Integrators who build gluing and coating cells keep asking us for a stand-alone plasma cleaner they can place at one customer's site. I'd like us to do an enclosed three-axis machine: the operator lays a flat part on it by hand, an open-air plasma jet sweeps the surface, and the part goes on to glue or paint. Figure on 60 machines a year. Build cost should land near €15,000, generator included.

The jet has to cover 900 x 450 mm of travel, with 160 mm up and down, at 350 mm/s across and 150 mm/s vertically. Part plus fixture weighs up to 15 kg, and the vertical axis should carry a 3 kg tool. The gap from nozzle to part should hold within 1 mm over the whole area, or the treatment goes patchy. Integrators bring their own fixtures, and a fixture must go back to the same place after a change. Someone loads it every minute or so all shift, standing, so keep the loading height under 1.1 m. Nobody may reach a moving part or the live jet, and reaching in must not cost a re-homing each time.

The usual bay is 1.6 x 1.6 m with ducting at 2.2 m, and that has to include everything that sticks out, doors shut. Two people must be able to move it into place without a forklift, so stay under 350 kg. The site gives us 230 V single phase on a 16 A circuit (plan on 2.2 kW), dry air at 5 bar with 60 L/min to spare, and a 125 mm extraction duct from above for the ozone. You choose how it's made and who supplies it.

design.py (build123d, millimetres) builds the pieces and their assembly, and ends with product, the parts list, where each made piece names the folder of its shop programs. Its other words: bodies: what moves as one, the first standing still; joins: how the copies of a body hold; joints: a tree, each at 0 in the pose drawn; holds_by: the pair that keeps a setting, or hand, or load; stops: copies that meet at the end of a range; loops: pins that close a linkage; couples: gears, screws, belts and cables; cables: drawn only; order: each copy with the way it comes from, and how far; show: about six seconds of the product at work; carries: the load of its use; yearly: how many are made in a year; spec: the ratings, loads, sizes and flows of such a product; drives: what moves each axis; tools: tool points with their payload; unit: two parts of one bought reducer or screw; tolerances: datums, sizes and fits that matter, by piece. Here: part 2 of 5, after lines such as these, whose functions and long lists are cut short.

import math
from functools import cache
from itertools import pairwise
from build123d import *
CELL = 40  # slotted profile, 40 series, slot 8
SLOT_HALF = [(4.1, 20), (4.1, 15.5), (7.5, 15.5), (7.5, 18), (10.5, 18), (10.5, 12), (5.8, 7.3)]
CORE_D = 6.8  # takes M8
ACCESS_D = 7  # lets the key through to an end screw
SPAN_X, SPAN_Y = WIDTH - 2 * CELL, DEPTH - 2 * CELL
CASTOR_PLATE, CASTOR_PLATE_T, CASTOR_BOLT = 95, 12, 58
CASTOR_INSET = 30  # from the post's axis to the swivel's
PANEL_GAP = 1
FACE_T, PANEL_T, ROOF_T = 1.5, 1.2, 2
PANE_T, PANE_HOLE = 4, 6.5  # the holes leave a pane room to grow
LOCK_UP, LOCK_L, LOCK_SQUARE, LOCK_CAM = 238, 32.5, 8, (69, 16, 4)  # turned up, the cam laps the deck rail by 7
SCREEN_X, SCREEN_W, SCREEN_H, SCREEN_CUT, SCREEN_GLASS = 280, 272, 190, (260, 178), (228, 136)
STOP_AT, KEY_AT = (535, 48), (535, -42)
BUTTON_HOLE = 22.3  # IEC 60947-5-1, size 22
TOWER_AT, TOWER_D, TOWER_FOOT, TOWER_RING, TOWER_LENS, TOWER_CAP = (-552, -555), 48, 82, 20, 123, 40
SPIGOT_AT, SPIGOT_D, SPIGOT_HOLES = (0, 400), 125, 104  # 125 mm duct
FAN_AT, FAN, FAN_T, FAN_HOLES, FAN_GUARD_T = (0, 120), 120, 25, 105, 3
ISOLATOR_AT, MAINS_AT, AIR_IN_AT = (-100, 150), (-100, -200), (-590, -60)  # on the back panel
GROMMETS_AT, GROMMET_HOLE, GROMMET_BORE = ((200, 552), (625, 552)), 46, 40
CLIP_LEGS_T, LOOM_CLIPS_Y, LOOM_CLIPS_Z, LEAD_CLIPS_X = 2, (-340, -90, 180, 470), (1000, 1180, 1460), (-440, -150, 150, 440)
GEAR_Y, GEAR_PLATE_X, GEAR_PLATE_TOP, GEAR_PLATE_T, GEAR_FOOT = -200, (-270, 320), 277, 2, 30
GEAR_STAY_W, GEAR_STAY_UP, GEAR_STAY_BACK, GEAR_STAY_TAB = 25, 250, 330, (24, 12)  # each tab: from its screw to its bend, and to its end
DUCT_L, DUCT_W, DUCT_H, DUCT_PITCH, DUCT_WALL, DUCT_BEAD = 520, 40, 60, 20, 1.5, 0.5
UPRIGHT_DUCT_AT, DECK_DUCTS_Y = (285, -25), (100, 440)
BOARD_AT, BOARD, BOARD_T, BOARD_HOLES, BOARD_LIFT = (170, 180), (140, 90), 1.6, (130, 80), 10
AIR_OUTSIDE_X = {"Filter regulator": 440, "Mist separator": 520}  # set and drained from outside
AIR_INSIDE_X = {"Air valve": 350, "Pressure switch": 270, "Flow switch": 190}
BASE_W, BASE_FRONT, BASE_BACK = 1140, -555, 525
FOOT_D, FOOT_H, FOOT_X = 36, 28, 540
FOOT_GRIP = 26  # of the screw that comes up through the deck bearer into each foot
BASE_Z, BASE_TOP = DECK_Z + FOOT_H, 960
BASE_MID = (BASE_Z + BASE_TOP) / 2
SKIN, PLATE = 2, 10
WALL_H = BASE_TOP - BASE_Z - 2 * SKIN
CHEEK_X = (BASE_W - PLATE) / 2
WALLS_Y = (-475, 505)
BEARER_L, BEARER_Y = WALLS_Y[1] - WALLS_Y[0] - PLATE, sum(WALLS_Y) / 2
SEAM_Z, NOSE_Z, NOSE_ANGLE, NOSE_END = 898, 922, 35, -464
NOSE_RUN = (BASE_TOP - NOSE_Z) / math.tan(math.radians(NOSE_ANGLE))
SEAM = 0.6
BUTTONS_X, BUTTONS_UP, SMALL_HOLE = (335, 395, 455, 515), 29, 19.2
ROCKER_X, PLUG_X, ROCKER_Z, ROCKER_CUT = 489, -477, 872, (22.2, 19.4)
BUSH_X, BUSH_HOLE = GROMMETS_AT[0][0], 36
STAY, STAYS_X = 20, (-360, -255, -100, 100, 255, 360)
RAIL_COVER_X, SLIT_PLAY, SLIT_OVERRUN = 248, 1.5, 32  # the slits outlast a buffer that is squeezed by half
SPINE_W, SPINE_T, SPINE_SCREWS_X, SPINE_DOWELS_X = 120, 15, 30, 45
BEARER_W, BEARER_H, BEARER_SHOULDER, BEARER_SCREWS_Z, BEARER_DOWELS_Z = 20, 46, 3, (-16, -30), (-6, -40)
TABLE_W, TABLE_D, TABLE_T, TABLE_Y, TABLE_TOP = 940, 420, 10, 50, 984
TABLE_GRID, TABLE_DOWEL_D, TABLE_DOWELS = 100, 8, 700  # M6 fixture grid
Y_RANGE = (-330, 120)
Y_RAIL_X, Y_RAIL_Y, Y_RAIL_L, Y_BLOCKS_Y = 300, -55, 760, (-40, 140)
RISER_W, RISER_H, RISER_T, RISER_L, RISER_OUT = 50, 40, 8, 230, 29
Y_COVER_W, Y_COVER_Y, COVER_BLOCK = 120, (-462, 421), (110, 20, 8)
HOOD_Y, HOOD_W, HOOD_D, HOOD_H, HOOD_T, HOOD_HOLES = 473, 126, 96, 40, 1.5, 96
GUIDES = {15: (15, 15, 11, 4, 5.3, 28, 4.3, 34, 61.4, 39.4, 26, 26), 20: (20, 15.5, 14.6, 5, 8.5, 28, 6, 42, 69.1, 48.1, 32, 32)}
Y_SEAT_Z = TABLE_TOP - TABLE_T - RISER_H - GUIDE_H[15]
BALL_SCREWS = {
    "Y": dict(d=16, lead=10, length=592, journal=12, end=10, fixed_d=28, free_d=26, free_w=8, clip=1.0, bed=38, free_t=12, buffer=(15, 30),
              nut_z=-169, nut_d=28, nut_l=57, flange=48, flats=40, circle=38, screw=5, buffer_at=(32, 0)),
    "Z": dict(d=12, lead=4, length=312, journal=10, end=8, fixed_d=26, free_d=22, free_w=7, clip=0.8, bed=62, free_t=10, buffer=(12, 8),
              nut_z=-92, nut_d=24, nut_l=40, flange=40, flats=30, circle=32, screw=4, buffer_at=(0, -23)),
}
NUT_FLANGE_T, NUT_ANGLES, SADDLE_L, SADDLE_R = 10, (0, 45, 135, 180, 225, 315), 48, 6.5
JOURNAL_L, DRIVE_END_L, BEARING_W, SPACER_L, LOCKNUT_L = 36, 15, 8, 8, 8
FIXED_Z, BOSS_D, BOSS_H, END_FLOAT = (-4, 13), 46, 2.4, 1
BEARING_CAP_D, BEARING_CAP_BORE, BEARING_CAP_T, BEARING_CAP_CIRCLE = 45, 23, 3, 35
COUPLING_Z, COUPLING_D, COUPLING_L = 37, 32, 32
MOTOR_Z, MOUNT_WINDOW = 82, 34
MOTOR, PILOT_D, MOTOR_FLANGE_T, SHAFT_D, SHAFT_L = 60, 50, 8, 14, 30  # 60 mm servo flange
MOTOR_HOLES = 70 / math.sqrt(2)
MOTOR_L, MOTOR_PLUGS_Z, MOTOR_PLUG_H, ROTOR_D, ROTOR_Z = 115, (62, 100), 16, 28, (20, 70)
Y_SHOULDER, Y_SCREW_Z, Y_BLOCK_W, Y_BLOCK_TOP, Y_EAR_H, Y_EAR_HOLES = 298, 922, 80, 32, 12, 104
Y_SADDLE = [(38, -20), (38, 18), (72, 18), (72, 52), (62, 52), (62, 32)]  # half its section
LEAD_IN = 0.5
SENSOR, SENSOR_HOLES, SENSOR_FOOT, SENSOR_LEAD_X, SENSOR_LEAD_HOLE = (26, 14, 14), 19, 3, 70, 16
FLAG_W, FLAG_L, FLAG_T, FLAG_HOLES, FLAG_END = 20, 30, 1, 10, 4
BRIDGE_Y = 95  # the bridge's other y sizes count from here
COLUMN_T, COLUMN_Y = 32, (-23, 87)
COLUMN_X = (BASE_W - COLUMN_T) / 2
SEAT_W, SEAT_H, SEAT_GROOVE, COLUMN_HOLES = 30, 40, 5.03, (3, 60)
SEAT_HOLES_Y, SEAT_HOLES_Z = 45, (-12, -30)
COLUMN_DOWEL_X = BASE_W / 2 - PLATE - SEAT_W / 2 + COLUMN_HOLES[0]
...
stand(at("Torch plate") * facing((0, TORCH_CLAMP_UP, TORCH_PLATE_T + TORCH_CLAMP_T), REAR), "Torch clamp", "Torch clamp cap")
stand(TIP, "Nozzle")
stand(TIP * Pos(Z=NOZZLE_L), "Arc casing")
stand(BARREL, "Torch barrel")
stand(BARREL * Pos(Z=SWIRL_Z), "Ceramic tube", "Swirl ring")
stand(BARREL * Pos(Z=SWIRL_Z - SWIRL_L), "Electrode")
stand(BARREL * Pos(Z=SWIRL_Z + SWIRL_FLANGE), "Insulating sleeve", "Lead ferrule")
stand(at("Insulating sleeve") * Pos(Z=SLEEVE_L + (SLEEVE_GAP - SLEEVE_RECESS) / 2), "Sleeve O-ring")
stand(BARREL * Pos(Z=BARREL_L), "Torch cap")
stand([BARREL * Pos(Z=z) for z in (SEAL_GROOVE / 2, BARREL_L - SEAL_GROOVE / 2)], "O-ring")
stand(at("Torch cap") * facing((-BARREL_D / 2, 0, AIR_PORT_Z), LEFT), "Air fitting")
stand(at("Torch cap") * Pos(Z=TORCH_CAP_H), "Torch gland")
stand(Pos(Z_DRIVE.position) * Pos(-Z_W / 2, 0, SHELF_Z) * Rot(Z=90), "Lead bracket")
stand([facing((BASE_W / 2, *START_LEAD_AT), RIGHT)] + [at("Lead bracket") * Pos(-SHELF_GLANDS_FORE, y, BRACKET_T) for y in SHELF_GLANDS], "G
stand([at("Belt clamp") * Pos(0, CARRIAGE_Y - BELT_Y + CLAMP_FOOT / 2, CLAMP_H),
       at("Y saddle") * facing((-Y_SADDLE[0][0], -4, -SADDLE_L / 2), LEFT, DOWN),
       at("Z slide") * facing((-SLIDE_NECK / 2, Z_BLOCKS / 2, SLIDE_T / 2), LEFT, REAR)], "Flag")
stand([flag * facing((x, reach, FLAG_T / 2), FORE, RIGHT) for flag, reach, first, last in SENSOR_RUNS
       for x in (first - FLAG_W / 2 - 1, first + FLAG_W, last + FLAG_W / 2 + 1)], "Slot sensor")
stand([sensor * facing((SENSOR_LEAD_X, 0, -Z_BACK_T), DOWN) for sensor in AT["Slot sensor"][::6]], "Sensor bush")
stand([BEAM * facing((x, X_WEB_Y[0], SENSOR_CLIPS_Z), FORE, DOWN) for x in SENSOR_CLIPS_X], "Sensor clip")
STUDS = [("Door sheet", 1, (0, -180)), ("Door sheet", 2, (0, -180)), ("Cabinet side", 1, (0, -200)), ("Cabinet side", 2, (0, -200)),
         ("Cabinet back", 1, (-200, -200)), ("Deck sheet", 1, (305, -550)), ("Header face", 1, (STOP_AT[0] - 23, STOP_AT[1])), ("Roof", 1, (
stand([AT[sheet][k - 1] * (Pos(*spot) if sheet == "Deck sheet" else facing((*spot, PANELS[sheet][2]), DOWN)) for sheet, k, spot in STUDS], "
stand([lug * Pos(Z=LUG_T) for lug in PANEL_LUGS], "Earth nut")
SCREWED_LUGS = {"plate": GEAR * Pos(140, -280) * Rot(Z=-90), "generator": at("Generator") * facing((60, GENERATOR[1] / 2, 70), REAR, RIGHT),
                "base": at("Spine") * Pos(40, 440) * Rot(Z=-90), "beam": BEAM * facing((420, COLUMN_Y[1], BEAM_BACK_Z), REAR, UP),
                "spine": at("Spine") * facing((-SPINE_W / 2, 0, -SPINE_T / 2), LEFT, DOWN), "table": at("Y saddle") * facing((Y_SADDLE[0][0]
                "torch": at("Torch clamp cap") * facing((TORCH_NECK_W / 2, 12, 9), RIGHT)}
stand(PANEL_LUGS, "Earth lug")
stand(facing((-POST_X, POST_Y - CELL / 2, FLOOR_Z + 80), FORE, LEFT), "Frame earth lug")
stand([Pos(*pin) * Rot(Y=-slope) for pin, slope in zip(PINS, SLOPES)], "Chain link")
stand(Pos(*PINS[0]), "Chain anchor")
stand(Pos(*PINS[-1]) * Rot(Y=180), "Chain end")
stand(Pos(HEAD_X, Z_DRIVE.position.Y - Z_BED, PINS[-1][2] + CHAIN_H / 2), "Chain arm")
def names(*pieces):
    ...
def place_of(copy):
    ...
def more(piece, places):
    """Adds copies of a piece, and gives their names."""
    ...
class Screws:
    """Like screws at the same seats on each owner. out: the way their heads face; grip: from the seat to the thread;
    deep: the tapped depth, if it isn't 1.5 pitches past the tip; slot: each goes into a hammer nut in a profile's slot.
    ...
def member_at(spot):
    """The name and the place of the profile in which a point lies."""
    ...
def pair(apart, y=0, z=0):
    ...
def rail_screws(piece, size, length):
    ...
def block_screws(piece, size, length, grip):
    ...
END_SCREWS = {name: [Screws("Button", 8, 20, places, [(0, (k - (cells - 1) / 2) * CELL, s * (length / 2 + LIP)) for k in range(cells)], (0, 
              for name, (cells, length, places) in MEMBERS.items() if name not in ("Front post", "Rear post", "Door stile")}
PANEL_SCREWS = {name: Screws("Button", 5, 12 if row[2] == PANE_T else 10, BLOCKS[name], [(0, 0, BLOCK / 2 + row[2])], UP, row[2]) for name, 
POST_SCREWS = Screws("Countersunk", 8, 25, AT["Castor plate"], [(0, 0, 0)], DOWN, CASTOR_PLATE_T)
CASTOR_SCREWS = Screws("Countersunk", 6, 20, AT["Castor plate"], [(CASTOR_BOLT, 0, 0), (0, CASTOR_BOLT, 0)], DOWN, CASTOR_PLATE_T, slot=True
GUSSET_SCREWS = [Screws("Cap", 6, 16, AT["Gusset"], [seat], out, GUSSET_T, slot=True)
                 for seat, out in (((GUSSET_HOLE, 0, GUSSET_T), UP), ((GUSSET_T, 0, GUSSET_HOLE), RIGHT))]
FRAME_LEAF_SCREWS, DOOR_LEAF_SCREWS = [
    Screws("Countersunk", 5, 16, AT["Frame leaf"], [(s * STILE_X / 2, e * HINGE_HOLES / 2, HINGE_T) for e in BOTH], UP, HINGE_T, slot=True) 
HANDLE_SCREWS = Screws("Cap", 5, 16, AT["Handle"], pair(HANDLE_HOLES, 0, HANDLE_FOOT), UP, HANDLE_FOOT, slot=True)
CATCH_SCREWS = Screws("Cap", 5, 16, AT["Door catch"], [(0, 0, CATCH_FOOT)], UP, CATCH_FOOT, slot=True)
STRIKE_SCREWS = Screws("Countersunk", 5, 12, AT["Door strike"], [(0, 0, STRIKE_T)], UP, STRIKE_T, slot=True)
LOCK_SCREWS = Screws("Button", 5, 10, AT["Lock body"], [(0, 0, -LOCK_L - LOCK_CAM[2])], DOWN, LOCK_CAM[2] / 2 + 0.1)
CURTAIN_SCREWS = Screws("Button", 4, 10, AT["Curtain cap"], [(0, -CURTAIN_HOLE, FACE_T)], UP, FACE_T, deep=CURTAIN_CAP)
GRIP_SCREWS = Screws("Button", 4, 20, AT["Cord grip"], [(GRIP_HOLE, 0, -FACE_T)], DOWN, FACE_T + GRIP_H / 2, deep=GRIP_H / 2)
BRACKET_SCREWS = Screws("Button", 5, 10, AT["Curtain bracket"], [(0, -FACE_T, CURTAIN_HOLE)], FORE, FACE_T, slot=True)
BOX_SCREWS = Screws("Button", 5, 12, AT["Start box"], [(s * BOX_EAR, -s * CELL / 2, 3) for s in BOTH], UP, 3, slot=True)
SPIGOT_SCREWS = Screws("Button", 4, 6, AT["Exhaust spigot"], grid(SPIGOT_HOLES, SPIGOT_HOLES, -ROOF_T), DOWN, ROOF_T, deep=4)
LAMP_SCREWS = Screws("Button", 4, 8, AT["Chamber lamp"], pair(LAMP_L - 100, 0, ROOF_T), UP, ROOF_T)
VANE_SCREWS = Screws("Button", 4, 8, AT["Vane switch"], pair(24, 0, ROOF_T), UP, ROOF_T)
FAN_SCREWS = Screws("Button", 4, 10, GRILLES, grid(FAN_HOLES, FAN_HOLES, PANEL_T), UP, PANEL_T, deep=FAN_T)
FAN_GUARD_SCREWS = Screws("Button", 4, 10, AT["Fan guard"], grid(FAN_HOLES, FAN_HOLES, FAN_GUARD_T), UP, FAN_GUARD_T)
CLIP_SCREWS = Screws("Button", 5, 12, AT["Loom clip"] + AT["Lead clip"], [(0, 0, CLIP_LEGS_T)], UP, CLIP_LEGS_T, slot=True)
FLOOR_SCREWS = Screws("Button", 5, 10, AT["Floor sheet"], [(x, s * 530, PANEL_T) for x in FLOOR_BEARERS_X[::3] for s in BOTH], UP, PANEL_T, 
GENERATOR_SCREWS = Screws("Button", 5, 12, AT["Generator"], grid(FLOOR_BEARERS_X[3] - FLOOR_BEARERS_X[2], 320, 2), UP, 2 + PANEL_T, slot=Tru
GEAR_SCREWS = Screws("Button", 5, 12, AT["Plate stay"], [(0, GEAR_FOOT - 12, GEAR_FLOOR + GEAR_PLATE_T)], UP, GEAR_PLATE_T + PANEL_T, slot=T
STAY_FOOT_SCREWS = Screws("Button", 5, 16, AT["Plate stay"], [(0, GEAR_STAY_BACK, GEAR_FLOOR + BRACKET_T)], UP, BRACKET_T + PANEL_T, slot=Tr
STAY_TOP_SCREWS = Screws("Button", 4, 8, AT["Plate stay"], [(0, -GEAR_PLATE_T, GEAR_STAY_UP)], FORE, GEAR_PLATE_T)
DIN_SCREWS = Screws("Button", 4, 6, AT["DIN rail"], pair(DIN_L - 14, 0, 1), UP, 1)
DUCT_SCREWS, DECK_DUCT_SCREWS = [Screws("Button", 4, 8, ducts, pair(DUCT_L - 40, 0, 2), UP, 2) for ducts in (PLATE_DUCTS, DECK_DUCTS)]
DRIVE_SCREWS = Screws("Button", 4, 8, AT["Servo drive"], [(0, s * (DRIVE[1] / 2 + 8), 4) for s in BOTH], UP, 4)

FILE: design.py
AIR_SCREWS = Screws("Button", 4, 8, [at(name) for name in (*AIR_OUTSIDE_X, *AIR_INSIDE_X)], pair(30, 0, -PANEL_T), DOWN, PANEL_T)
LUGS = {where: more("Earth lug", [place]) for where, place in SCREWED_LUGS.items()}
EARTH_SCREWS = {where: Screws("Button", 4, 6 if where == "plate" else 8, [place], [(0, 0, LUG_T)], UP, LUG_T) for where, place in SCREWED_LUGS.items()}
FRAME_EARTH_SCREW = Screws("Button", 6, 12, AT["Frame earth lug"], [(0, 0, LUG_T)], UP, LUG_T, slot=True)
BOARD_SCREWS = Screws("Button", 3, 6, AT["Board standoff"], [(0, 0, BOARD_LIFT + BOARD_T)], UP, BOARD_T)
PLATE_NUTS = more("Clinch nut", [place * facing((0, 0, -screws.grip - GEAR_PLATE_T), DOWN)
                                 for screws in (DIN_SCREWS, DUCT_SCREWS, DRIVE_SCREWS, EARTH_SCREWS["plate"]) for place in screws.places])
PLATE_NUTS += more("Small clinch nut", [place * facing((0, 0, -GEAR_PLATE_T), DOWN) for place in AT["Board standoff"]])
DECK_NUTS = more("Clinch nut", [place * facing((0, 0, -DECK_DUCT_SCREWS.grip - FACE_T), DOWN) for place in DECK_DUCT_SCREWS.places])

# Robot base and Y axis
CHEEK_SCREWS = [Screws("Button", 5, 20, AT["Base wall"], [(s * BASE_W / 2, 0, z) for z in (-28, 28)], (s, 0, 0), PLATE) for s in BOTH]
BEARER_ENDS = [(s * Y_RAIL_X, Y_SEAT_Z + z) for s in BOTH for z in BEARER_SCREWS_Z] + [(s * SPINE_SCREWS_X, at("Spine").position.Z - SPINE_T / 2) for s in BOTH]
STAY_ENDS = [(x, at("Top stay").position.Z) for x in STAYS_X]
WALL_SCREWS, STAY_SCREWS = [[Screws("Cap", 6, 25, [Pos(0, y)], [(x, s * PLATE / 2, z) for x, z in spots], (0, s, 0), PLATE) for s, y in zip(BOTH, WALLS_Y)]
                            for spots in (BEARER_ENDS, STAY_ENDS)]
CONSOLE_SCREWS = Screws("Button", 4, 10, [Pos(x, WALLS_Y[0], BASE_TOP) for x in (-300, -100, 100, 300)], pair(20), UP, SKIN)
FRONT_SCREWS = Screws("Button", 4, 10, [Pos(0, WALLS_Y[0], BASE_Z)], [(x, 0, 0) for x in (-420, -140, 140, 420)], DOWN, SKIN)
BOTTOM_SCREWS = Screws("Button", 4, 10, [Pos(0, y, BASE_Z) for y in (-430, 0, 430)], pair(2 * CHEEK_X), DOWN, SKIN)
TOP_SCREWS = Screws("Button", 4, 10, [Pos(x, BEARER_Y, BASE_TOP) for x in (-CHEEK_X, *STAYS_X, CHEEK_X)], [(0, y, 0) for y in (-270, 400)], UP, SKIN)
Y_COVER_SCREWS = Screws("Button", 4, 16, AT["Cover block"], pair(92, 0, COVER_BLOCK[2] + SKIN), UP, COVER_BLOCK[2] + SKIN)
HOOD_SCREWS = Screws("Button", 4, 8, AT["Hood standoff"], [(0, 0, HOOD_H + HOOD_T)], UP, HOOD_T)
TOP_NUTS = more("Clinch nut", [facing((place.position.X, place.position.Y, BASE_TOP - SKIN), DOWN) for place in Y_COVER_SCREWS.places + HOOD_SCREWS.places])
Y_RAIL_SCREWS, Y_BLOCK_SCREWS = rail_screws("Y rail", 15, Y_RAIL_L), block_screws("Y guide block", 15, 12, RISER_T)
RISER_SCREWS = Screws("Countersunk", 4, 16, AT["Table riser"], [(RISER_OUT - RISER_T / 2, y, RISER_H + TABLE_T) for y in (-100, 0, 100)], UP, TABLE_T)
TABLE_SCREWS = Screws("Countersunk", 4, 16, [at("Y saddle") * facing((0, Y_SADDLE[3][1], -SADDLE_L / 2), REAR)], grid(134, 30, TABLE_T), UP, TABLE_T)
SPINE_SCREWS = Screws("Cap", 6, 25, SPINE_SEATS, pair(Y_EAR_HOLES, Y_EAR_H - BALL_SCREWS["Y"]["bed"]), REAR, Y_EAR_H)
FOOT_SCREWS = Screws("Cap", 6, 35, AT["Rubber foot"], [(0, 0, -FOOT_H - FOOT_GRIP)], DOWN, FOOT_GRIP)

# Drives and sensors
NUT_SCREWS = {axis: Screws("Cap", size["screw"], 20, AT[f"{axis} ball nut"], [point(Rot(Z=a), (size["circle"] / 2, 0, NUT_FLANGE_T)) for a in NUT_ANGLES], UP, NUT_FLANGE_T)
              for axis, size in BALL_SCREWS.items()}
CAP_SCREWS = {axis: Screws("Cap", 3, 10, [cap], [point(Rot(Z=45 + 90 * k), (BEARING_CAP_CIRCLE / 2, 0, BEARING_CAP_T)) for k in range(4)], UP, BEARING_CAP_T)
              for axis, cap in zip(DRIVE_AT, AT["Bearing cap"])}
# The pair that is nearer to the bed is sunk, out of the Z slide's way
MOUNT_SCREWS = {axis: [Screws("Cap", 5, 25 - sink, [place], pair(MOTOR_HOLES, s * MOTOR_HOLES / 2, FIXED_Z[0] + sink), DOWN, FIXED_Z[1] - FIXED_Z[0] - sink) for s, sink in zip(BOTH, (5, 0))]
                for axis, place in DRIVE_AT.items()}
MOTOR_SCREWS = {axis: Screws("Cap", 5, 16, [place], grid(MOTOR_HOLES, MOTOR_HOLES, MOTOR_FLANGE_T), UP, MOTOR_FLANGE_T)
                for axis, place in zip("YXZ", AT["Servo motor"] + AT["Brake motor"])}
SENSOR_SCREWS = {axis: Screws("Button", 3, 8, AT["Slot sensor"][3 * k:3 * k + 3], pair(SENSOR_HOLES, 0, SENSOR_FOOT), UP, SENSOR_FOOT, deep=8) for k, axis in enumerate("XYZ")}
FLAG_SCREWS = {axis: Screws("Button", 3, 6, [place], pair(FLAG_HOLES, 0, FLAG_T), UP, FLAG_T) for axis, place in zip("XYZ", AT["Flag"])}

# Bridge and X axis
SEAT_SCREWS = Screws("Button", 6, 20, AT["Column seat"], [(SEAT_W / 2 + PLATE, k * SEAT_HOLES_Y, SEAT_HOLES_Z[k == 0]) for k in (-1, 0, 1)], RIGHT, PLATE)
COLUMN_SCREWS = Screws("Cap", 8, 55, AT["Column seat"], [(COLUMN_HOLES[0], s * COLUMN_HOLES[1] / 2, -SEAT_H) for s in BOTH], DOWN, SEAT_H)
BEAM_SCREWS = [Screws("Cap", 6, 40, [BEAM], [(s * (BASE_W / 2 - 7), y, z) for y, z in BEAM_PORTS], (s, 0, 0), COLUMN_T - 7) for s in BOTH]
X_RAIL_SCREWS, X_BLOCK_SCREWS = rail_screws("X rail", 20, X_RAIL_L), block_screws("X guide block", 20, 10, 5)
X_COVER_SCREWS = Screws("Button", 4, 10, AT["X cover"], grid(2 * COLUMN_X, 44, X_COVER_T), UP, X_COVER_T)
GEARBOX_SCREWS = Screws("Cap", 5, 16, AT["Gearbox"], grid(MOTOR_HOLES, MOTOR_HOLES, MOTOR_FLANGE_T + 1), UP, MOTOR_FLANGE_T + 1, deep=10)
PULLEY_SCREW = Screws("Set", 4, 6, AT["Pulley"], [(0, SHAFT_D / 2 + 6, (BELT_W + 5 + PULLEY_HUB_L) / 2)], REAR, 0, deep=7)
TENSION_SCREWS = Screws("Cap", 5, 35, [IDLER], [(5 - BASE_W / 2 - IDLER_X, 0, s * FORK_HOLES / 2) for s in BOTH], LEFT, BASE_W / 2 - 5 + IDLER_X + FORK_X[0], deep=FORK_BACK)
CLAMP_SCREWS = Screws("Cap", 4, 16, AT["Belt clamp"], pair(40, CARRIAGE_Y - BELT_Y - 7, 13), FORE, 7, deep=CLAMP_FOOT)
BELT_SCREWS = Screws("Button", 3, 12, AT["Clamp plate"], grid(*CLAMP_HOLES), DOWN, CLAMP_PLATE_T, deep=12)
ANCHOR_SCREWS, CHAIN_END_SCREWS = [Screws("Button", 4, 8, AT[piece], [(s * CHAIN_FOOT, y, CHAIN_WALL - CHAIN_H / 2) for y in (-5, 12)], UP, CHAIN_WALL)
                                   for s, piece in zip(BOTH, ("Chain anchor", "Chain end"))]
ARM_SCREWS = Screws("Button", 4, 10, AT["Chain arm"], pair(28, BRACKET_T, -32), REAR, BRACKET_T, deep=Z_BACK_T)
CONDUIT_SCREWS = Screws("Button", 4, 10, [BEAM * Pos(CONDUIT_TOP[0], COLUMN_Y[1], BEAM_BACK_Z)], pair(30, BRACKET_T), REAR, BRACKET_T)
SENSOR_CLIP_SCREWS = Screws("Button", 4, 8, AT["Sensor clip"], [(0, 0, CLIP_LEGS_T)], UP, CLIP_LEGS_T)

# Z axis
Z_HOUSING_SCREWS = Screws("Cap", 4, 20, AT["X carriage"], grid(*CARRIAGE_HOLES, CARRIAGE_T + CARRIAGE_RIB + Z_BACK_T), UP, Z_BACK_T)
Z_TOP_SCREWS = Screws("Cap", 4, 25, [Z_DRIVE], [(x, y, FIXED_Z[1]) for x, y in Z_PORTS], UP, FIXED_Z[1] - FIXED_Z[0])
Z_END_SCREWS = Screws("Button", 4, 16, [Z_DRIVE], [(x, y, Z_END) for x, y in Z_PORTS], DOWN, BALL_SCREWS["Z"]["free_t"])
Z_RAIL_SCREWS, Z_BLOCK_SCREWS = rail_screws("Z rail", 15, Z_RAIL_L), block_screws("Z guide block", 15, 8, 3.8)
Z_SADDLE_SCREWS = Screws("Cap", 5, 40, [at("Z saddle") * facing((0, Z_SADDLE[0][1], -SADDLE_L / 2), REAR)], grid(46, 20, 32.5), UP, 32.5)
Z_COVER_SCREWS = Screws("Button", 3, 6, [Z_DRIVE * Pos(Z=z) for z in (Z_END + 5, FIXED_Z[1] - 5)], pair(24, Z_FRONT + Z_COVER_T), REAR, Z_COVER_T)
TORCH_PLATE_SCREWS = Screws("Cap", 5, 16, AT["Torch plate"], grid(85, 30, TORCH_PLATE_T), UP, TORCH_PLATE_T)
TORCH_CLAMP_SCREWS = Screws("Countersunk", 5, 16, AT["Torch plate"], [(x, TORCH_CLAMP_UP + y, 0) for x, y, z in grid(TORCH_CLAMP_HOLES, 16)], DOWN, TORCH_PLATE_T)
PINCH_SCREWS = Screws("Cap", 5, 30, AT["Torch clamp"], pair(TORCH_CLAMP_HOLES, 18), REAR, 18)
SHELF_SCREWS = Screws("Button", 4, 10, AT["Lead bracket"], pair(SHELF_HOLES, BRACKET_T, 4 - SHELF_Z), REAR, BRACKET_T)


def dowels(owners, *spots, proud=DOWEL_L / 2):
    """The pins that are pressed into each owner; a spot is a place on a joint's face, and the way that the pin stands out."""
    return {owner: more("Dowel", [place_of(owner) * facing(*spot) * Pos(Z=proud - DOWEL_L) for spot in spots]) for owner in owners}


def at_both_walls(*spots):
    return [((x, s * BEARER_L / 2, z), (0, s, 0)) for s in BOTH for x, z in spots]


# Dowels carry the alignment from the Y rails and screw through walls, cheeks, seats and columns to the beam and the Z axis
DOWELS = {
    **dowels(names("Spine"), *[((0, seat.position.Y - BEARER_Y, 0), UP) for seat in SPINE_SEATS], *at_both_walls(*[(s * SPINE_DOWELS_X, -SPINE_T / 2) for s in BOTH])),
    **dowels(names("Rail bearer"), *at_both_walls(*[(0, z) for z in BEARER_DOWELS_Z])),
    **dowels(["Base wall-1"], *[((s * (BASE_W / 2 - PLATE), 0, 0), (s, 0, 0)) for s in BOTH]),
    **dowels(names("Column seat"), *[((SEAT_W / 2, s * SEAT_HOLES_Y, SEAT_HOLES_Z[1]), RIGHT) for s in BOTH]),
    **dowels(names("Left column"), ((COLUMN_X - COLUMN_DOWEL_X, sum(COLUMN_Y) / 2, BASE_TOP - SKIN - BEAM_Z), DOWN)),
    **dowels(names("Right column"), ((COLUMN_DOWEL_X - COLUMN_X, sum(COLUMN_Y) / 2, BASE_TOP - SKIN - BEAM_Z), DOWN)),
    **dowels(names("Beam"), *[((s * BEAM_L / 2, y, z), (s, 0, 0)) for s in BOTH for y, z in BEAM_DOWELS]),
    **dowels(names("X carriage"), *[((0, s * CARRIAGE_HOLES[1] / 2, CARRIAGE_T + CARRIAGE_RIB), UP) for s in BOTH], proud=Z_BACK_T - DOWEL_ROOM),
}

# ---------------------------------------------------------------- features


def block(x, y, z, mode=Mode.ADD):
    """A box between limits; one number is a width about the origin."""
    spans = [v if isinstance(v, tuple) else (-v / 2, v / 2) for v in (x, y, z)]
    with Locations(tuple((a + b) / 2 for a, b in spans)):
        Box(*(abs(b - a) for a, b in spans), mode=mode)


def rod(d, z0, z1, mode=Mode.ADD):
    with Locations((0, 0, (z0 + z1) / 2)):
        Cylinder(d / 2, abs(z1 - z0), mode=mode)


def hexagon(flats, z0, z1, mode=Mode.ADD):
    with BuildSketch(Plane.XY.offset(z0)) as outline:
        RegularPolygon(flats / 2, 6, major_radius=False)
    extrude(outline.sketch, z1 - z0, mode=mode)


def pad(w, h, radius, z0, z1, mode=Mode.ADD):
    with BuildSketch(Plane.XY.offset(z0)) as outline:
        RectangleRounded(w, h, radius)
    extrude(outline.sketch, z1 - z0, mode=mode)


def prism(corners, start, end, plane=Plane.XY, mode=Mode.ADD):
    with BuildSketch(plane.offset(start)) as outline:
        Polygon(*corners, align=None)
    extrude(outline.sketch, end - start, dir=plane.z_dir, mode=mode)


def turned(profile):
    """Revolves (diameter, z) corners about z."""
    with BuildSketch(Plane.XZ) as section:
        Polygon(*[(d / 2, z) for d, z in profile], align=None)
    revolve(section.sketch, Axis.Z)

def folded(corners, t, x):
    """Sheet along x, bent with an inside radius of t. Its outer face runs clockwise through the corners (y, z)."""
    ways = [(Vector(b) - Vector(a)).normalized() for a, b in zip(corners, corners[1:])]
    inward = [Vector(way.Y, -way.X) for way in ways]
    inner = [Vector(c) + (m + n) * t / (1 + m.dot(n)) for c, m, n in zip(corners, inward[:1] + inward, inward + inward[-1:])]
    with BuildSketch(Plane.YZ.offset(x[0])) as section:
        with BuildLine():
            FilletPolyline(*corners, radius=2 * t)
            FilletPolyline(*inner, radius=t)
            Line(corners[0], inner[0])
            Line(corners[-1], inner[-1])
        make_face()
    extrude(section.sketch, x[1] - x[0], dir=RIGHT)


def mirrored(half):
    return half + [(-x, y) for x, y in reversed(half)]


def lead_in(part, d, *heights):
    """Chamfers the rims of that diameter at these heights."""
    rims = [e for e in part.edges().filter_by(GeomType.CIRCLE) if abs(e.radius - d / 2) < 1e-3 and any(abs(e.arc_center.Z - z) < 1e-3 for z in heights)]
    chamfer(rims, LEAD_IN)


def seen_from(piece, places):
    return [at(piece).inverse() * place for place in places]


def holes_at(piece, places, d, z0, z1):
    with Locations(*seen_from(piece, places)):
        rod(d, z0, z1, CUT)


def dowel_holes(piece):
    """Reamed H7 for m6 pins, with room beyond both ends."""
    holes_at(piece, AT["Dowel"], DOWEL_D, -DOWEL_ROOM, DOWEL_L + DOWEL_ROOM)


def screw_holes(part, piece, clear=(), sunk=(), tapped=()):
    """Clearance, counterbored and tapped holes for those screws of each pattern that meet the piece's first copy."""
    box = part.part.bounding_box()

    def meeting(screws, z0, z1):
        found = []
        for place in seen_from(piece, screws.places):
            a, b = point(place, (0, 0, z0)), point(place, (0, 0, z1))
            if all(min(p, q) < high and max(p, q) > low for p, q, low, high in zip(a, b, box.min, box.max)):
                found.append(place)
        return found

    for screws in (*clear, *sunk):
        if places := meeting(screws, 0, -screws.grip):
            with Locations(*places):
                rod(CLEARANCE[screws.d], -screws.grip, 0, CUT)
                if screws in sunk:
                    rod(COUNTERBORE[screws.d], 0, 40, CUT)
                if screws.kind == "Countersunk":
                    radius = SUNK_HEAD * screws.d / 2
                    Cone(0, radius, radius, align=(Align.CENTER, Align.CENTER, Align.MAX), mode=CUT)
    for screws in tapped:
        if places := meeting(screws, -screws.grip, -screws.grip - screws.deep):
            with Locations(*places):
                rod(screws.d, -screws.grip - screws.deep, -screws.grip, CUT)


# ---------------------------------------------------------------- made pieces: frame


@cache
def profile_section(cells):
    cores = [(0, (k - (cells - 1) / 2) * CELL) for k in range(cells)]
    slots = [Pos(*core) * Rot(Z=turn) for core in cores for turn in (90, -90)] + [Pos(*cores[-1]), Pos(*cores[0]) * Rot(Z=180)]
    with BuildSketch() as section:
        RectangleRounded(CELL, cells * CELL, 2)
        with Locations(*slots):
            Polygon(*reversed(mirrored(SLOT_HALF)), align=None, mode=CUT)
        with Locations(*cores):
            Circle(CORE_D / 2, mode=CUT)
        with GridLocations(CELL - 9.5, cells * CELL - 9.5, 2, 2):
            Rectangle(5.5, 5.5, mode=CUT)
        if cells == 2:
            Polygon(*mirrored([(5.8, -12.7), (11, -7.5), (18, -7.5), (18, 7.5), (11, 7.5), (5.8, 12.7)]), align=None, mode=CUT)
    return section.sketch


def member(name, cable_holes=()):
    """A length of profile, tapped for its own end screws, and cross-drilled behind each screw head that lies in its slots."""
    cells, length, places = MEMBERS[name]
    heads = [place for both in END_SCREWS.values() for screws in both for place in screws.places if member_at(place.position)[0] == f"{name}-1"]
    with BuildPart() as bar:
        extrude(profile_section(cells), length / 2, both=True)
        screw_holes(bar, name, tapped=END_SCREWS.get(name, [POST_SCREWS]))
        if heads:
            holes_at(name, [*heads, *cable_holes], ACCESS_D, 0, cells * CELL)
    return bar.part


def make_front_post():
    return member("Front post")


def make_rear_post():
    return member("Rear post")


def make_floor_rail():
    return member("Floor rail")


def make_deck_rail():
    return member("Deck rail", [bush * Pos(Z=-CELL) for bush in AT["Lead bush"]])


def make_header_rail():
    return member("Header rail")


def make_rear_roof_rail():
    return member("Rear roof rail")


def make_side_rail():
    return member("Side rail")


def make_deck_bearer():
    with BuildPart() as bar:
        add(member("Deck bearer"))
        screw_holes(bar, "Deck bearer", sunk=[FOOT_SCREWS])
    return bar.part


def make_side_deck_rail():
    return member("Side deck rail")


def make_side_roof_rail():
    return member("Side roof rail")


def make_door_post():
    return member("Door post")


def make_wall_post():
    return member("Wall post")


def make_door_stile():
    return member("Door stile")


def make_door_rail():
    return member("Door rail")


def make_castor_plate():
    span = (-CELL / 2, CASTOR_PLATE - CELL / 2)
    with BuildPart() as plate:
        block(span, span, (0, CASTOR_PLATE_T))
        fillet(plate.edges().filter_by(Axis.Z), 3)
        with Locations((CASTOR_INSET, CASTOR_INSET)):
            rod(12, 0, CASTOR_PLATE_T, CUT)  # M12 for the castor's stem
        screw_holes(plate, "Castor plate", clear=[POST_SCREWS, CASTOR_SCREWS])
    return plate.part


# ---------------------------------------------------------------- made pieces: panels


def panel(name, rounds=(), screws=()):
    """A flat sheet on its panel blocks, with round cut-outs (place, diameter)."""
    w, h, t = PANELS[name][:3]
    with BuildPart() as sheet:
        pad(w - 2 * PANEL_GAP, h - 2 * PANEL_GAP, 2, 0, t)
        for spot, d in [*rounds, *[(spot, STUD_D) for owner, k, spot in STUDS if (owner, k) == (name, 1)]]:
            with Locations(spot):
                rod(d, 0, t, CUT)
        screw_holes(sheet, name, clear=[PANEL_SCREWS[name], *screws])
    return sheet.part


def make_header_face():
    with BuildPart() as face:
        add(panel("Header face", [(STOP_AT, BUTTON_HOLE), (KEY_AT, BUTTON_HOLE)]))
        with Locations((SCREEN_X, 0)):
            block(*SCREEN_CUT, (0, FACE_T), CUT)
    return face.part


def make_door_sheet():
    return panel("Door sheet", [((0, LOCK_UP), BUTTON_HOLE)])


def pane(name):
    with BuildPart() as sheet:
        add(panel(name))
        holes_at(name, PANEL_SCREWS[name].places, PANE_HOLE, -PANE_T, 0)
    return sheet.part


def make_side_wall():
    return pane("Side wall")


def make_rear_wall():
    return pane("Rear wall")


def make_cabinet_side():
    with BuildPart() as side:
        add(panel("Cabinet side", screws=[FAN_SCREWS]))
        with BuildSketch():  # the fan's grille
            for y in range(-48, 49, 8):
                with Locations((FAN_AT[0], FAN_AT[1] + y)):
                    SlotOverall(2 * round(math.sqrt((FAN / 2 - 3) ** 2 - y ** 2)), 5)
        extrude(amount=PANEL_T, mode=CUT)
    return side.part


def make_cabinet_back():
    return panel("Cabinet back", [(ISOLATOR_AT, BUTTON_HOLE), (MAINS_AT, 20.3), (AIR_IN_AT, 16.3)], [AIR_SCREWS])


def make_roof():
    return panel("Roof", [(TOWER_AT, BUTTON_HOLE), (SPIGOT_AT, SPIGOT_D - 4)], [SPIGOT_SCREWS, LAMP_SCREWS, VANE_SCREWS])


def make_deck_sheet():
    with BuildPart() as deck:
        add(panel("Deck sheet", [((x, -y), GROMMET_HOLE) for x, y in GROMMETS_AT] + [((CONDUIT_FOOT[0], -CONDUIT_FOOT[1]), 32.4)], [GRIP_SCREWS]))
        holes_at("Deck sheet", map(place_of, DECK_NUTS), CLINCH[4][0], -FACE_T, 0)
        holes_at("Deck sheet", FOOT_SCREWS.places, COUNTERBORE[6], 0, 2 * CELL)
    return deck.part


def make_floor_sheet():
    with BuildPart() as floor:
        pad(SPAN_X - 2 * PANEL_GAP, SPAN_Y - 2 * PANEL_GAP, 2, 0, PANEL_T)
        screw_holes(floor, "Floor sheet", clear=[FLOOR_SCREWS, GENERATOR_SCREWS, GEAR_SCREWS, STAY_FOOT_SCREWS])
    return floor.part


def make_plate_stay():
    bend, end = GEAR_STAY_TAB
    with BuildPart() as stay:
        folded([(GEAR_STAY_BACK + end, GEAR_FLOOR), (GEAR_STAY_BACK - bend, GEAR_FLOOR), (0, GEAR_STAY_UP - bend), (0, GEAR_STAY_UP + end)], BRACKET_T, (-GEAR_STAY_W / 2, GEAR_STAY_W / 2))
        screw_holes(stay, "Plate stay", clear=[STAY_FOOT_SCREWS], tapped=[STAY_TOP_SCREWS])
    return stay.part


def make_electrical_plate():
    duct_x, duct_y = UPRIGHT_DUCT_AT
    with BuildPart() as plate:
        folded([(GEAR_FLOOR, -GEAR_FOOT), (GEAR_FLOOR, 0), (GEAR_PLATE_TOP, 0)], GEAR_PLATE_T, GEAR_PLATE_X)
        block((duct_x - DUCT_W, GEAR_PLATE_X[1]), (duct_y + DUCT_L / 2, GEAR_PLATE_TOP), (-GEAR_PLATE_T, 0), CUT)  # lets the loom through
        screw_holes(plate, "Electrical plate", clear=[GEAR_SCREWS, STAY_TOP_SCREWS])
        holes_at("Electrical plate", AT["Clinch nut"], CLINCH[4][0], -GEAR_PLATE_T, 0)
        holes_at("Electrical plate", AT["Small clinch nut"], CLINCH[3][0], -GEAR_PLATE_T, 0)
    return plate.part


def make_interface_board():
    with BuildPart() as board:
        block(*BOARD, (0, BOARD_T))
        with Locations(*grid(*BOARD_HOLES)):
            rod(3.2, 0, BOARD_T, CUT)
    return board.part


def make_curtain_bracket():
    with BuildPart() as bracket:
        folded([(0, 24), (0, 0), (-22, 0)], FACE_T, (-14, 14))
        screw_holes(bracket, "Curtain bracket", clear=[CURTAIN_SCREWS, BRACKET_SCREWS])
    return bracket.part


# ---------------------------------------------------------------- made pieces: robot base


def cheek(name):
    front, top = BASE_FRONT + SKIN + SEAM / 2, WALL_H / 2
    with BuildPart() as plate:
        prism([(front, -top), (BASE_BACK, -top), (BASE_BACK, top), (front + NOSE_RUN, top), (front, NOSE_Z - SKIN - BASE_MID)], -PLATE / 2, PLATE / 2, Plane.YZ)
        fillet(plate.edges().filter_by(Axis.X).sort_by(Axis.Y)[:3], 3)
        dowel_holes(name)
        screw_holes(plate, name, clear=[*CHEEK_SCREWS, SEAT_SCREWS], tapped=[TOP_SCREWS, BOTTOM_SCREWS])
    return plate.part


def make_left_cheek():
    return cheek("Left cheek")


def make_right_cheek():
    with BuildPart() as plate:
        add(cheek("Right cheek"))
        holes_at("Right cheek", AT["Gland"][:1], GLAND_THREAD[0], -PLATE, 0)
    return plate.part


def make_base_wall():
    with BuildPart() as wall:
        block(BASE_W - 2 * PLATE, PLATE, WALL_H)
        holes_at("Base wall", AT["Cable bush"][:1], BUSH_HOLE, -PLATE, 0)
        holes_at("Base wall", AT["Rubber foot"][::2], 6, 0, 17)
        dowel_holes("Base wall")
        screw_holes(wall, "Base wall", clear=WALL_SCREWS + STAY_SCREWS, tapped=[*CHEEK_SCREWS, CONSOLE_SCREWS, FRONT_SCREWS])
    return wall.part


def make_rail_bearer():
    """The left rail is tightened against the shoulder; the right one is set parallel to it with a dial gauge on a left block."""
    with BuildPart() as bearer:
        block(BEARER_W, BEARER_L, (-BEARER_H, BEARER_SHOULDER))
        block((-GUIDES[15][0] / 2, BEARER_W), BEARER_L, (0, BEARER_SHOULDER), CUT)
        dowel_holes("Rail bearer")
        screw_holes(bearer, "Rail bearer", tapped=[*WALL_SCREWS, Y_RAIL_SCREWS])
    return bearer.part


def make_top_stay():
    with BuildPart() as stay:
        block(STAY, BEARER_L, STAY)
        screw_holes(stay, "Top stay", tapped=[*STAY_SCREWS, TOP_SCREWS])
    return stay.part


def make_spine():
    with BuildPart() as spine:
        block(SPINE_W, BEARER_L, (-SPINE_T, 0))
        dowel_holes("Spine")
        screw_holes(spine, "Spine", tapped=[*WALL_SCREWS, SPINE_SCREWS, SENSOR_SCREWS["Y"], EARTH_SCREWS["base"], EARTH_SCREWS["spine"]])
    return spine.part


def make_console():
    rise = BASE_TOP - NOSE_Z
    with BuildPart() as console:
        folded([(0, SEAM_Z + SEAM - NOSE_Z), (0, 0), (NOSE_RUN, rise), (NOSE_END - BASE_FRONT, rise)], SKIN, (-BASE_W / 2, BASE_W / 2))
        holes_at("Console", AT["Button nut"][:4], SMALL_HOLE, -SKIN - 1, 1)
        screw_holes(console, "Console", clear=[CONSOLE_SCREWS])
    return console.part

def make_base_front():
    with BuildPart() as front:
        folded([(NOSE_END - BASE_FRONT, 0), (0, 0), (0, SEAM_Z - SEAM - BASE_Z)], SKIN, (-BASE_W / 2, BASE_W / 2))
        with Locations(*seen_from("Base front", AT["Rocker"])):
            block(*ROCKER_CUT, (-SKIN, 0), CUT)
        holes_at("Base front", AT["Pendant socket"], SMALL_HOLE, -SKIN, 0)
        holes_at("Base front", AT["Rubber foot"][::2], CLEARANCE[6], 0, SKIN)
        screw_holes(front, "Base front", clear=[FRONT_SCREWS])
    return front.part


def slit(middle, length):
    """The ends of the slit for a part of the table that is so long."""
    return middle - length / 2 + Y_RANGE[0] - SLIT_OVERRUN, middle + length / 2 + Y_RANGE[1] + SLIT_OVERRUN


def make_base_top():
    with BuildPart() as top:
        block(2 * (RAIL_COVER_X - SEAM), (NOSE_END + SEAM, BASE_BACK), (0, SKIN))
        block(2 * (Y_SADDLE[2][0] + SLIT_PLAY), slit(at("Y saddle").position.Y - SADDLE_L / 2, SADDLE_L), (0, SKIN), CUT)
        with Locations((0, Y_SHOULDER)):  # over the coupling, and round the motor's plugs
            block(MOUNT_WINDOW + 6, (COUPLING_Z - 4, COUPLING_Z + COUPLING_L + 4), (0, SKIN), CUT)
            block(MOTOR + 16, (MOTOR_Z + MOTOR_PLUGS_Z[0] - 13, MOTOR_Z + MOTOR_PLUGS_Z[1] + 13), (0, SKIN), CUT)
        holes_at("Base top", map(place_of, TOP_NUTS), CLINCH[4][0], -SKIN, 0)
        screw_holes(top, "Base top", clear=[TOP_SCREWS])
    return top.part


def make_rail_cover():
    """Two screws free it; it slides out under the table, and lays a rail open with its blocks."""
    with BuildPart() as cover:
        block((RAIL_COVER_X, Y_RAIL_X + RISER_OUT - RISER_T - SLIT_PLAY), (NOSE_END + SEAM, BASE_BACK), (0, SKIN))
        screw_holes(cover, "Rail cover", clear=[TOP_SCREWS])
    return cover.part


def make_base_wing():
    riser = Y_RAIL_X + RISER_OUT
    with BuildPart() as wing:
        block((riser - RISER_T - SLIT_PLAY + SEAM, BASE_W / 2), (NOSE_END + SEAM, BASE_BACK), (0, SKIN))
        block((0, riser + SLIT_PLAY), slit(sum(Y_BLOCKS_Y) / 2, RISER_L), (0, SKIN), CUT)
        with Locations((COLUMN_X, BRIDGE_Y)):
            block(COLUMN_T + 1, (COLUMN_Y[0] - 0.5, COLUMN_Y[1] + 0.5), (0, SKIN), CUT)
        screw_holes(wing, "Base wing", clear=[TOP_SCREWS])
    return wing.part


def make_base_bottom():
    with BuildPart() as bottom:
        block(BASE_W, (NOSE_END + SEAM, BASE_BACK), (0, SKIN))
        holes_at("Base bottom", AT["Rubber foot"][1::2], CLEARANCE[6], 0, SKIN)
        screw_holes(bottom, "Base bottom", clear=[BOTTOM_SCREWS])
    return bottom.part


def make_y_cover():
    half, drop = (Y_COVER_Y[1] - Y_COVER_Y[0]) / 2, SEAM - COVER_BLOCK[2] - SKIN
    with BuildPart() as cover:
        block(Y_COVER_W, 2 * half, (drop, 0))
        fillet(cover.edges().filter_by(Axis.Y).group_by(Axis.Z)[-1], 2 * SKIN)
        block(Y_COVER_W - 2 * SKIN, 2 * half, (drop, -SKIN), CUT)
        fillet([e for e in cover.edges().filter_by(Axis.Y) if abs(e.center().Z + SKIN) < 0.01], SKIN)
        screw_holes(cover, "Y cover", clear=[Y_COVER_SCREWS])
    return cover.part


def make_cover_block():
    with BuildPart() as bar:
        block(*COVER_BLOCK[:2], (0, COVER_BLOCK[2]))
        screw_holes(bar, "Cover block", clear=[Y_COVER_SCREWS])
    return bar.part


def make_motor_hood():
    """A pan of four flanges with open corners."""
    relief = 4 * HOOD_T
    with BuildPart() as hood:
        for plane, across, along in ((Plane.XZ, HOOD_W, HOOD_D), (Plane.YZ, HOOD_D, HOOD_W)):
            with BuildSketch(plane):
                with Locations((0, -HOOD_H)):
                    RectangleRounded(across, 2 * (HOOD_H + HOOD_T), 2 * HOOD_T)
                    RectangleRounded(across - 2 * HOOD_T, 2 * HOOD_H, HOOD_T, mode=CUT)
                with Locations((0, SEAM - HOOD_H)):
                    Rectangle(across, 2 * HOOD_H, align=(Align.CENTER, Align.MAX), mode=CUT)
            extrude(amount=(along - relief) / 2, both=True)
        screw_holes(hood, "Motor hood", clear=[HOOD_SCREWS])
    return hood.part


def make_table():
    with BuildPart() as table:
        pad(TABLE_W, TABLE_D, 3, -TABLE_T, 0)
        with GridLocations(TABLE_GRID, TABLE_GRID, 9, 4):
            rod(6, -TABLE_T, 0, CUT)
        with Locations(*pair(TABLE_DOWELS)):
            rod(TABLE_DOWEL_D, -TABLE_T, 0, CUT)
        screw_holes(table, "Table", clear=[RISER_SCREWS, TABLE_SCREWS])
    return table.part


def make_table_riser():
    with BuildPart() as riser:
        block((RISER_OUT - RISER_W, RISER_OUT), RISER_L, (0, RISER_T))
        block((RISER_OUT - RISER_T, RISER_OUT), RISER_L, (0, RISER_H))
        screw_holes(riser, "Table riser", clear=[Y_BLOCK_SCREWS], tapped=[RISER_SCREWS])
    return riser.part


# ---------------------------------------------------------------- made pieces: ball screw drives


def block_body(axis, z0, z1):
    """Z: the housing's section. Y: with two ears that are screwed down onto the spine."""
    if axis == "Z":
        return block(Z_W, (Z_BED, Z_FRONT), (z0, z1))
    bed = -BALL_SCREWS["Y"]["bed"]
    with BuildSketch(Plane.XY.offset(z0)) as outline:
        Polygon(*mirrored([(SPINE_W / 2, bed), (SPINE_W / 2, bed + Y_EAR_H), (Y_BLOCK_W / 2, bed + Y_EAR_H), (Y_BLOCK_W / 2, Y_BLOCK_TOP)]), align=None)
        fillet(outline.vertices().group_by(Axis.Y)[1].sort_by(Axis.X)[1:3], SADDLE_R)
    extrude(outline.sketch, z1 - z0, dir=UP)


def bearing_block(axis):
    """Seats the thrust pair (H7) against a shoulder; its boss centres the motor mount."""
    size = BALL_SCREWS[axis]
    with BuildPart() as body:
        block_body(axis, *FIXED_Z)
        rod(BOSS_D - 0.04, FIXED_Z[1], FIXED_Z[1] + BOSS_H)
        rod(size["fixed_d"], 0, 2 * BEARING_W, CUT)
        rod(size["fixed_d"] - 5, FIXED_Z[0], 0, CUT)
        lead_in(body, size["fixed_d"], FIXED_Z[1] + BOSS_H)
        with Locations(size["buffer_at"]):
            rod(4, FIXED_Z[0], FIXED_Z[0] + 10, CUT)
        dowel_holes(f"{axis} bearing block")
        screw_holes(body, f"{axis} bearing block", clear=[Z_TOP_SCREWS, SPINE_SCREWS, MOUNT_SCREWS[axis][1]], sunk=MOUNT_SCREWS[axis][:1],
                    tapped=[CAP_SCREWS[axis], Z_COVER_SCREWS, SHELF_SCREWS])
    return body.part


def end_block(axis):
    """The floating bearing slides in its bore (H7), short of the lip."""
    size = BALL_SCREWS[axis]
    with BuildPart() as body:
        block_body(axis, -size["free_t"], 0)
        rod(size["free_d"], -size["free_w"] - END_FLOAT, 0, CUT)
        rod(size["free_d"] - 4, -size["free_t"], 0, CUT)
        lead_in(body, size["free_d"], 0)
        with Locations(size["buffer_at"]):
            rod(4, -size["free_t"], 0, CUT)
        dowel_holes(f"{axis} end block")
        screw_holes(body, f"{axis} end block", clear=[Z_END_SCREWS, SPINE_SCREWS], tapped=[Z_COVER_SCREWS])
    return body.part


def saddle(axis, half):
    """Holds the ball nut; its two arms reach round the cover."""
    bore = BALL_SCREWS[axis]["nut_d"] + 0.5
    inside = [(s * x, y) for x, y in (half[1], half[5]) for s in BOTH]
    with BuildPart() as body:
        prism(mirrored(half), -SADDLE_L, 0)
        fillet([e for e in body.edges().filter_by(Axis.Z) if (round(e.center().X), round(e.center().Y)) in inside], SADDLE_R)
        rod(bore, -SADDLE_L, 0, CUT)
        lead_in(body, bore, 0)
        screw_holes(body, f"{axis} saddle", sunk=[Z_SADDLE_SCREWS], tapped=[NUT_SCREWS[axis], FLAG_SCREWS["Y"], TABLE_SCREWS, EARTH_SCREWS["table"], TORCH_PLATE_SCREWS])
    return body.part


def spacer(axis):
    journal = BALL_SCREWS[axis]["journal"]
    with BuildPart() as ring:
        rod(journal + 4.5, 0, SPACER_L)
        rod(journal + 0.1, 0, SPACER_L, CUT)
    return ring.part


def make_y_bearing_block():
    return bearing_block("Y")


def make_z_bearing_block():
    return bearing_block("Z")


def make_y_end_block():
    return end_block("Y")


def make_z_end_block():
    return end_block("Z")


def make_y_saddle():
    return saddle("Y", Y_SADDLE)


def make_z_saddle():
    return saddle("Z", Z_SADDLE)


def make_y_spacer():
    return spacer("Y")


def make_z_spacer():
    return spacer("Z")


def make_bearing_cap():
    """Clamps the thrust pair's outer rings, which stand 0.6 proud of the boss: it bears on them alone."""
    with BuildPart() as cap:
        rod(BEARING_CAP_D, 0, BEARING_CAP_T)
        rod(BEARING_CAP_BORE, 0, BEARING_CAP_T, CUT)
        screw_holes(cap, "Bearing cap", clear=[CAP_SCREWS["Y"]])
    return cap.part


def make_motor_mount():
    """Seats on the bearing block's face, round its boss; the window lets a key reach the coupling."""
    face = FIXED_Z[1]
    with BuildPart() as mount:
        block(MOTOR, MOTOR, (face, MOTOR_Z))
        rod(BOSS_D, face, MOTOR_Z, CUT)
        rod(PILOT_D, MOTOR_Z - 4, MOTOR_Z, CUT)
        lead_in(mount, PILOT_D, MOTOR_Z)
        lead_in(mount, BOSS_D, face)
        with Locations(facing((0, 0, COUPLING_Z + COUPLING_L / 2), REAR)):
            rod(MOUNT_WINDOW, 0, MOTOR, CUT)
        screw_holes(mount, "Motor mount", tapped=[*MOUNT_SCREWS["Y"], MOTOR_SCREWS["Y"]])
    return mount.part


def make_flag():
    with BuildPart() as flag:
        block(FLAG_W, (-FLAG_END, FLAG_L - FLAG_END), (0, FLAG_T))
        fillet(flag.edges().filter_by(Axis.Z), 1)
        screw_holes(flag, "Flag", clear=[FLAG_SCREWS["X"]])
    return flag.part


# ---------------------------------------------------------------- made pieces: bridge and X axis


def column(name, buffer):
    with BuildPart() as bar:
        block(COLUMN_T, COLUMN_Y, (BASE_TOP - SKIN - BEAM_Z, BEAM_H / 2))
        holes_at(name, [buffer], 4, -10, 0)
        dowel_holes(name)
        holes_at(name, map(place_of, DOWELS["Beam-1"]), DOWEL_D, 0, DOWEL_L + COLUMN_T)  # right through, to be reamed with the beam
        screw_holes(bar, name, sunk=[*BEAM_SCREWS, TENSION_SCREWS], tapped=[COLUMN_SCREWS, X_COVER_SCREWS])
    return bar.part


def make_left_column():
    with BuildPart() as bar:
        add(column("Left column", AT["Buffer"][2]))
        holes_at("Left column", [IDLER * facing((FORK_X[0], 0, sum(FORK_Z) / 2), RIGHT)], FORK_RECESS_D, -TAKE_UP, 0)
    return bar.part


def make_right_column():
    return column("Right column", AT["Buffer"][3])


def make_column_seat():
    """The groove takes the column's dowel: it squares the bridge, and leaves its length free."""
    with BuildPart() as seat:
        block(SEAT_W, COLUMN_Y[1] - COLUMN_Y[0], (-SEAT_H, 0))
        block(SEAT_W, SEAT_GROOVE, (-DOWEL_L / 2 - DOWEL_ROOM, 0), CUT)
        dowel_holes("Column seat")
        screw_holes(seat, "Column seat", clear=[COLUMN_SCREWS], tapped=[SEAT_SCREWS])
    return seat.part

def make_beam():
    with BuildPart() as beam:
        prism(BEAM_SECTION, -BEAM_L / 2, BEAM_L / 2, Plane.YZ)
        prism(BEAM_VOID, -BEAM_L / 2, BEAM_L / 2, Plane.YZ, CUT)
        holes_at("Beam", AT["Gearbox"], PILOT_D + 0.1, X_WEB_Y[0] - X_WEB_Y[1], 0)
        holes_at("Beam", BELT_SCREWS.places, BUTTON_HEAD[3] + 0.5, 0, BEAM_H / 4)
        holes_at("Beam", AT["Sensor bush"][:1], SENSOR_LEAD_HOLE, X_WEB_Y[0] - X_WEB_Y[1], 0)
        with BuildSketch(Plane(seen_from("Beam", [IDLER * Pos(FORK_X[0], 0, FORK_Z[0])])[0])):  # the way in which the idler's fork slides
            RectangleRounded(2 * FORK_WAY_L, FORK_H + FORK_WAY_PLAY, FORK_WAY_R)
        extrude(amount=FORK_GAP / 2, mode=CUT)
        dowel_holes("Beam")
        screw_holes(beam, "Beam", tapped=[*BEAM_SCREWS, X_RAIL_SCREWS, GEARBOX_SCREWS, SENSOR_SCREWS["X"], SENSOR_CLIP_SCREWS, ANCHOR_SCREWS, CONDUIT_SCREWS, EARTH_SCREWS["beam"]])
    return beam.part


def make_x_cover():
    """For service it slides out of the head lengthwise, through a side bay whose pane is unscrewed."""
    with BuildPart() as cover:
        pad(BASE_W, X_COVER_H, 2, 0, X_COVER_T)
        screw_holes(cover, "X cover", clear=[X_COVER_SCREWS])
    return cover.part


def make_x_carriage():
    """Its two ribs reach out past the cover, and carry the Z housing."""
    with BuildPart() as plate:
        pad(CARRIAGE_L, CARRIAGE_H, 4, 0, CARRIAGE_T)
        with GridLocations(0, CARRIAGE_H - CARRIAGE_RIB_H, 1, 2):
            block(Z_W, CARRIAGE_RIB_H, (0, CARRIAGE_T + CARRIAGE_RIB))
        dowel_holes("X carriage")
        screw_holes(plate, "X carriage", sunk=[X_BLOCK_SCREWS, CLAMP_SCREWS], tapped=[Z_HOUSING_SCREWS])
    return plate.part


def clamped_teeth():
    return [(k + 0.5) * BELT_PITCH - CLAMP_L / 2 for k in range(CLAMP_L // BELT_PITCH)]


def make_belt_clamp():
    foot = CARRIAGE_Y - BELT_Y
    with BuildPart() as clamp:
        block(CLAMP_L + 2, (foot, CLAMP_W / 2), (0, CLAMP_END_T))
        block(CLAMP_BODY_L, (foot, CLAMP_W / 2), (0, CLAMP_T))
        block(CLAMP_BODY_L, (foot, foot + CLAMP_FOOT), (0, CLAMP_H))
        with Locations(*[(x, 0) for x in clamped_teeth()]):
            block(CLAMP_GROOVE, (foot, CLAMP_W / 2), (0, BELT_TOOTH), CUT)
        screw_holes(clamp, "Belt clamp", tapped=[CLAMP_SCREWS, BELT_SCREWS, FLAG_SCREWS["X"]])
    return clamp.part


def make_clamp_plate():
    with BuildPart() as plate:
        pad(CLAMP_L, CLAMP_W, 2, 0, CLAMP_PLATE_T)
        screw_holes(plate, "Clamp plate", clear=[BELT_SCREWS])
    return plate.part


def make_idler_fork():
    """Its rear ear slides in the beam's web; two screws side by side draw the belt tight."""
    with BuildPart() as fork:
        block(FORK_X, FORK_H, FORK_Z)
        block((FORK_X[0] + FORK_BACK, FORK_X[1]), FORK_H, FORK_GAP, CUT)
        fillet(fork.edges().filter_by(Axis.Y).group_by(Axis.X)[1], 4.5)
        rod(IDLER_SHAFT_D + 0.02, FORK_Z[0], 0, CUT)
        rod(IDLER_PILOT_D + 0.02, 0, FORK_Z[1], CUT)
        lead_in(fork, IDLER_SHAFT_D + 0.02, FORK_Z[0])
        screw_holes(fork, "Idler fork", tapped=[TENSION_SCREWS])
    return fork.part


def make_idler_shaft():
    """Shut in between the fork's front ear and the beam's web."""
    rear, step, front = FORK_Z[0] + 0.2, FORK_GAP / 2, FORK_Z[1]
    with BuildPart() as shaft:
        turned([(0, rear), (IDLER_SHAFT_D - 2 * LEAD_IN, rear), (IDLER_SHAFT_D, rear + LEAD_IN), (IDLER_SHAFT_D, step - LEAD_IN), (IDLER_SHAFT_D - LEAD_IN, step),
                (IDLER_PILOT_D, step), (IDLER_PILOT_D, front - LEAD_IN), (IDLER_PILOT_D - 2 * LEAD_IN, front), (0, front)])
    return shaft.part


def make_chain_arm():
    reach = CHAIN_Y + CHAIN_W / 2 - at("Chain arm").position.Y
    with BuildPart() as arm:
        folded([(0, -44), (0, BRACKET_T), (reach, BRACKET_T)], BRACKET_T, (-62, 24))
        block((-24, 24), (reach - CHAIN_W - 3, reach), (0, BRACKET_T), CUT)  # clears the chain's last link
        screw_holes(arm, "Chain arm", clear=[ARM_SCREWS], tapped=[CHAIN_END_SCREWS])
    return arm.part


def make_conduit_bracket():
    back = BRIDGE_Y + COLUMN_Y[1] - CONDUIT_TOP[1]
    with BuildPart() as bracket:
        folded([(28, 0), (back, 0), (back, 40)], BRACKET_T, (-26, 26))
        rod(32.4, 0, BRACKET_T, CUT)
        screw_holes(bracket, "Conduit bracket", clear=[CONDUIT_SCREWS])
    return bracket.part


# ---------------------------------------------------------------- made pieces: Z axis and torch


def make_z_housing():
    with BuildPart() as housing:
        prism(mirrored(Z_SECTION), *Z_HOUSING)
        holes_at("Z housing", AT["Sensor bush"][1:], SENSOR_LEAD_HOLE, -Z_BACK_T, 0)
        dowel_holes("Z housing")
        screw_holes(housing, "Z housing", clear=[Z_HOUSING_SCREWS], tapped=[Z_TOP_SCREWS, Z_END_SCREWS, Z_RAIL_SCREWS, SENSOR_SCREWS["Z"], ARM_SCREWS])
    return housing.part


def make_z_cover():
    with BuildPart() as cover:
        pad(Z_COVER_W, FIXED_Z[1] - Z_END, 2, 0, Z_COVER_T)
        screw_holes(cover, "Z cover", clear=[Z_COVER_SCREWS])
    return cover.part


def make_lead_bracket():
    with BuildPart() as bracket:
        folded([(0, FIXED_Z[0] - SHELF_Z), (0, BRACKET_T), (SHELF_L, BRACKET_T)], BRACKET_T, (-SHELF_W / 2, SHELF_W / 2))
        holes_at("Lead bracket", AT["Gland"][1:], GLAND_THREAD[0], -BRACKET_T, 0)
        screw_holes(bracket, "Lead bracket", clear=[SHELF_SCREWS])
    return bracket.part


def make_z_slide():
    end, waist = SLIDE_L / 2, SADDLE_L - SLIDE_L / 2
    with BuildPart() as slide:
        prism(mirrored([(SLIDE_W / 2, -end), (SLIDE_W / 2, waist), (SLIDE_NECK / 2, 0), (SLIDE_NECK / 2, end)]), 0, SLIDE_T)
        fillet(slide.edges().filter_by(Axis.Z).group_by(Axis.Y)[2], 10)
        screw_holes(slide, "Z slide", sunk=[Z_BLOCK_SCREWS], tapped=[Z_SADDLE_SCREWS, FLAG_SCREWS["Z"]])
    return slide.part
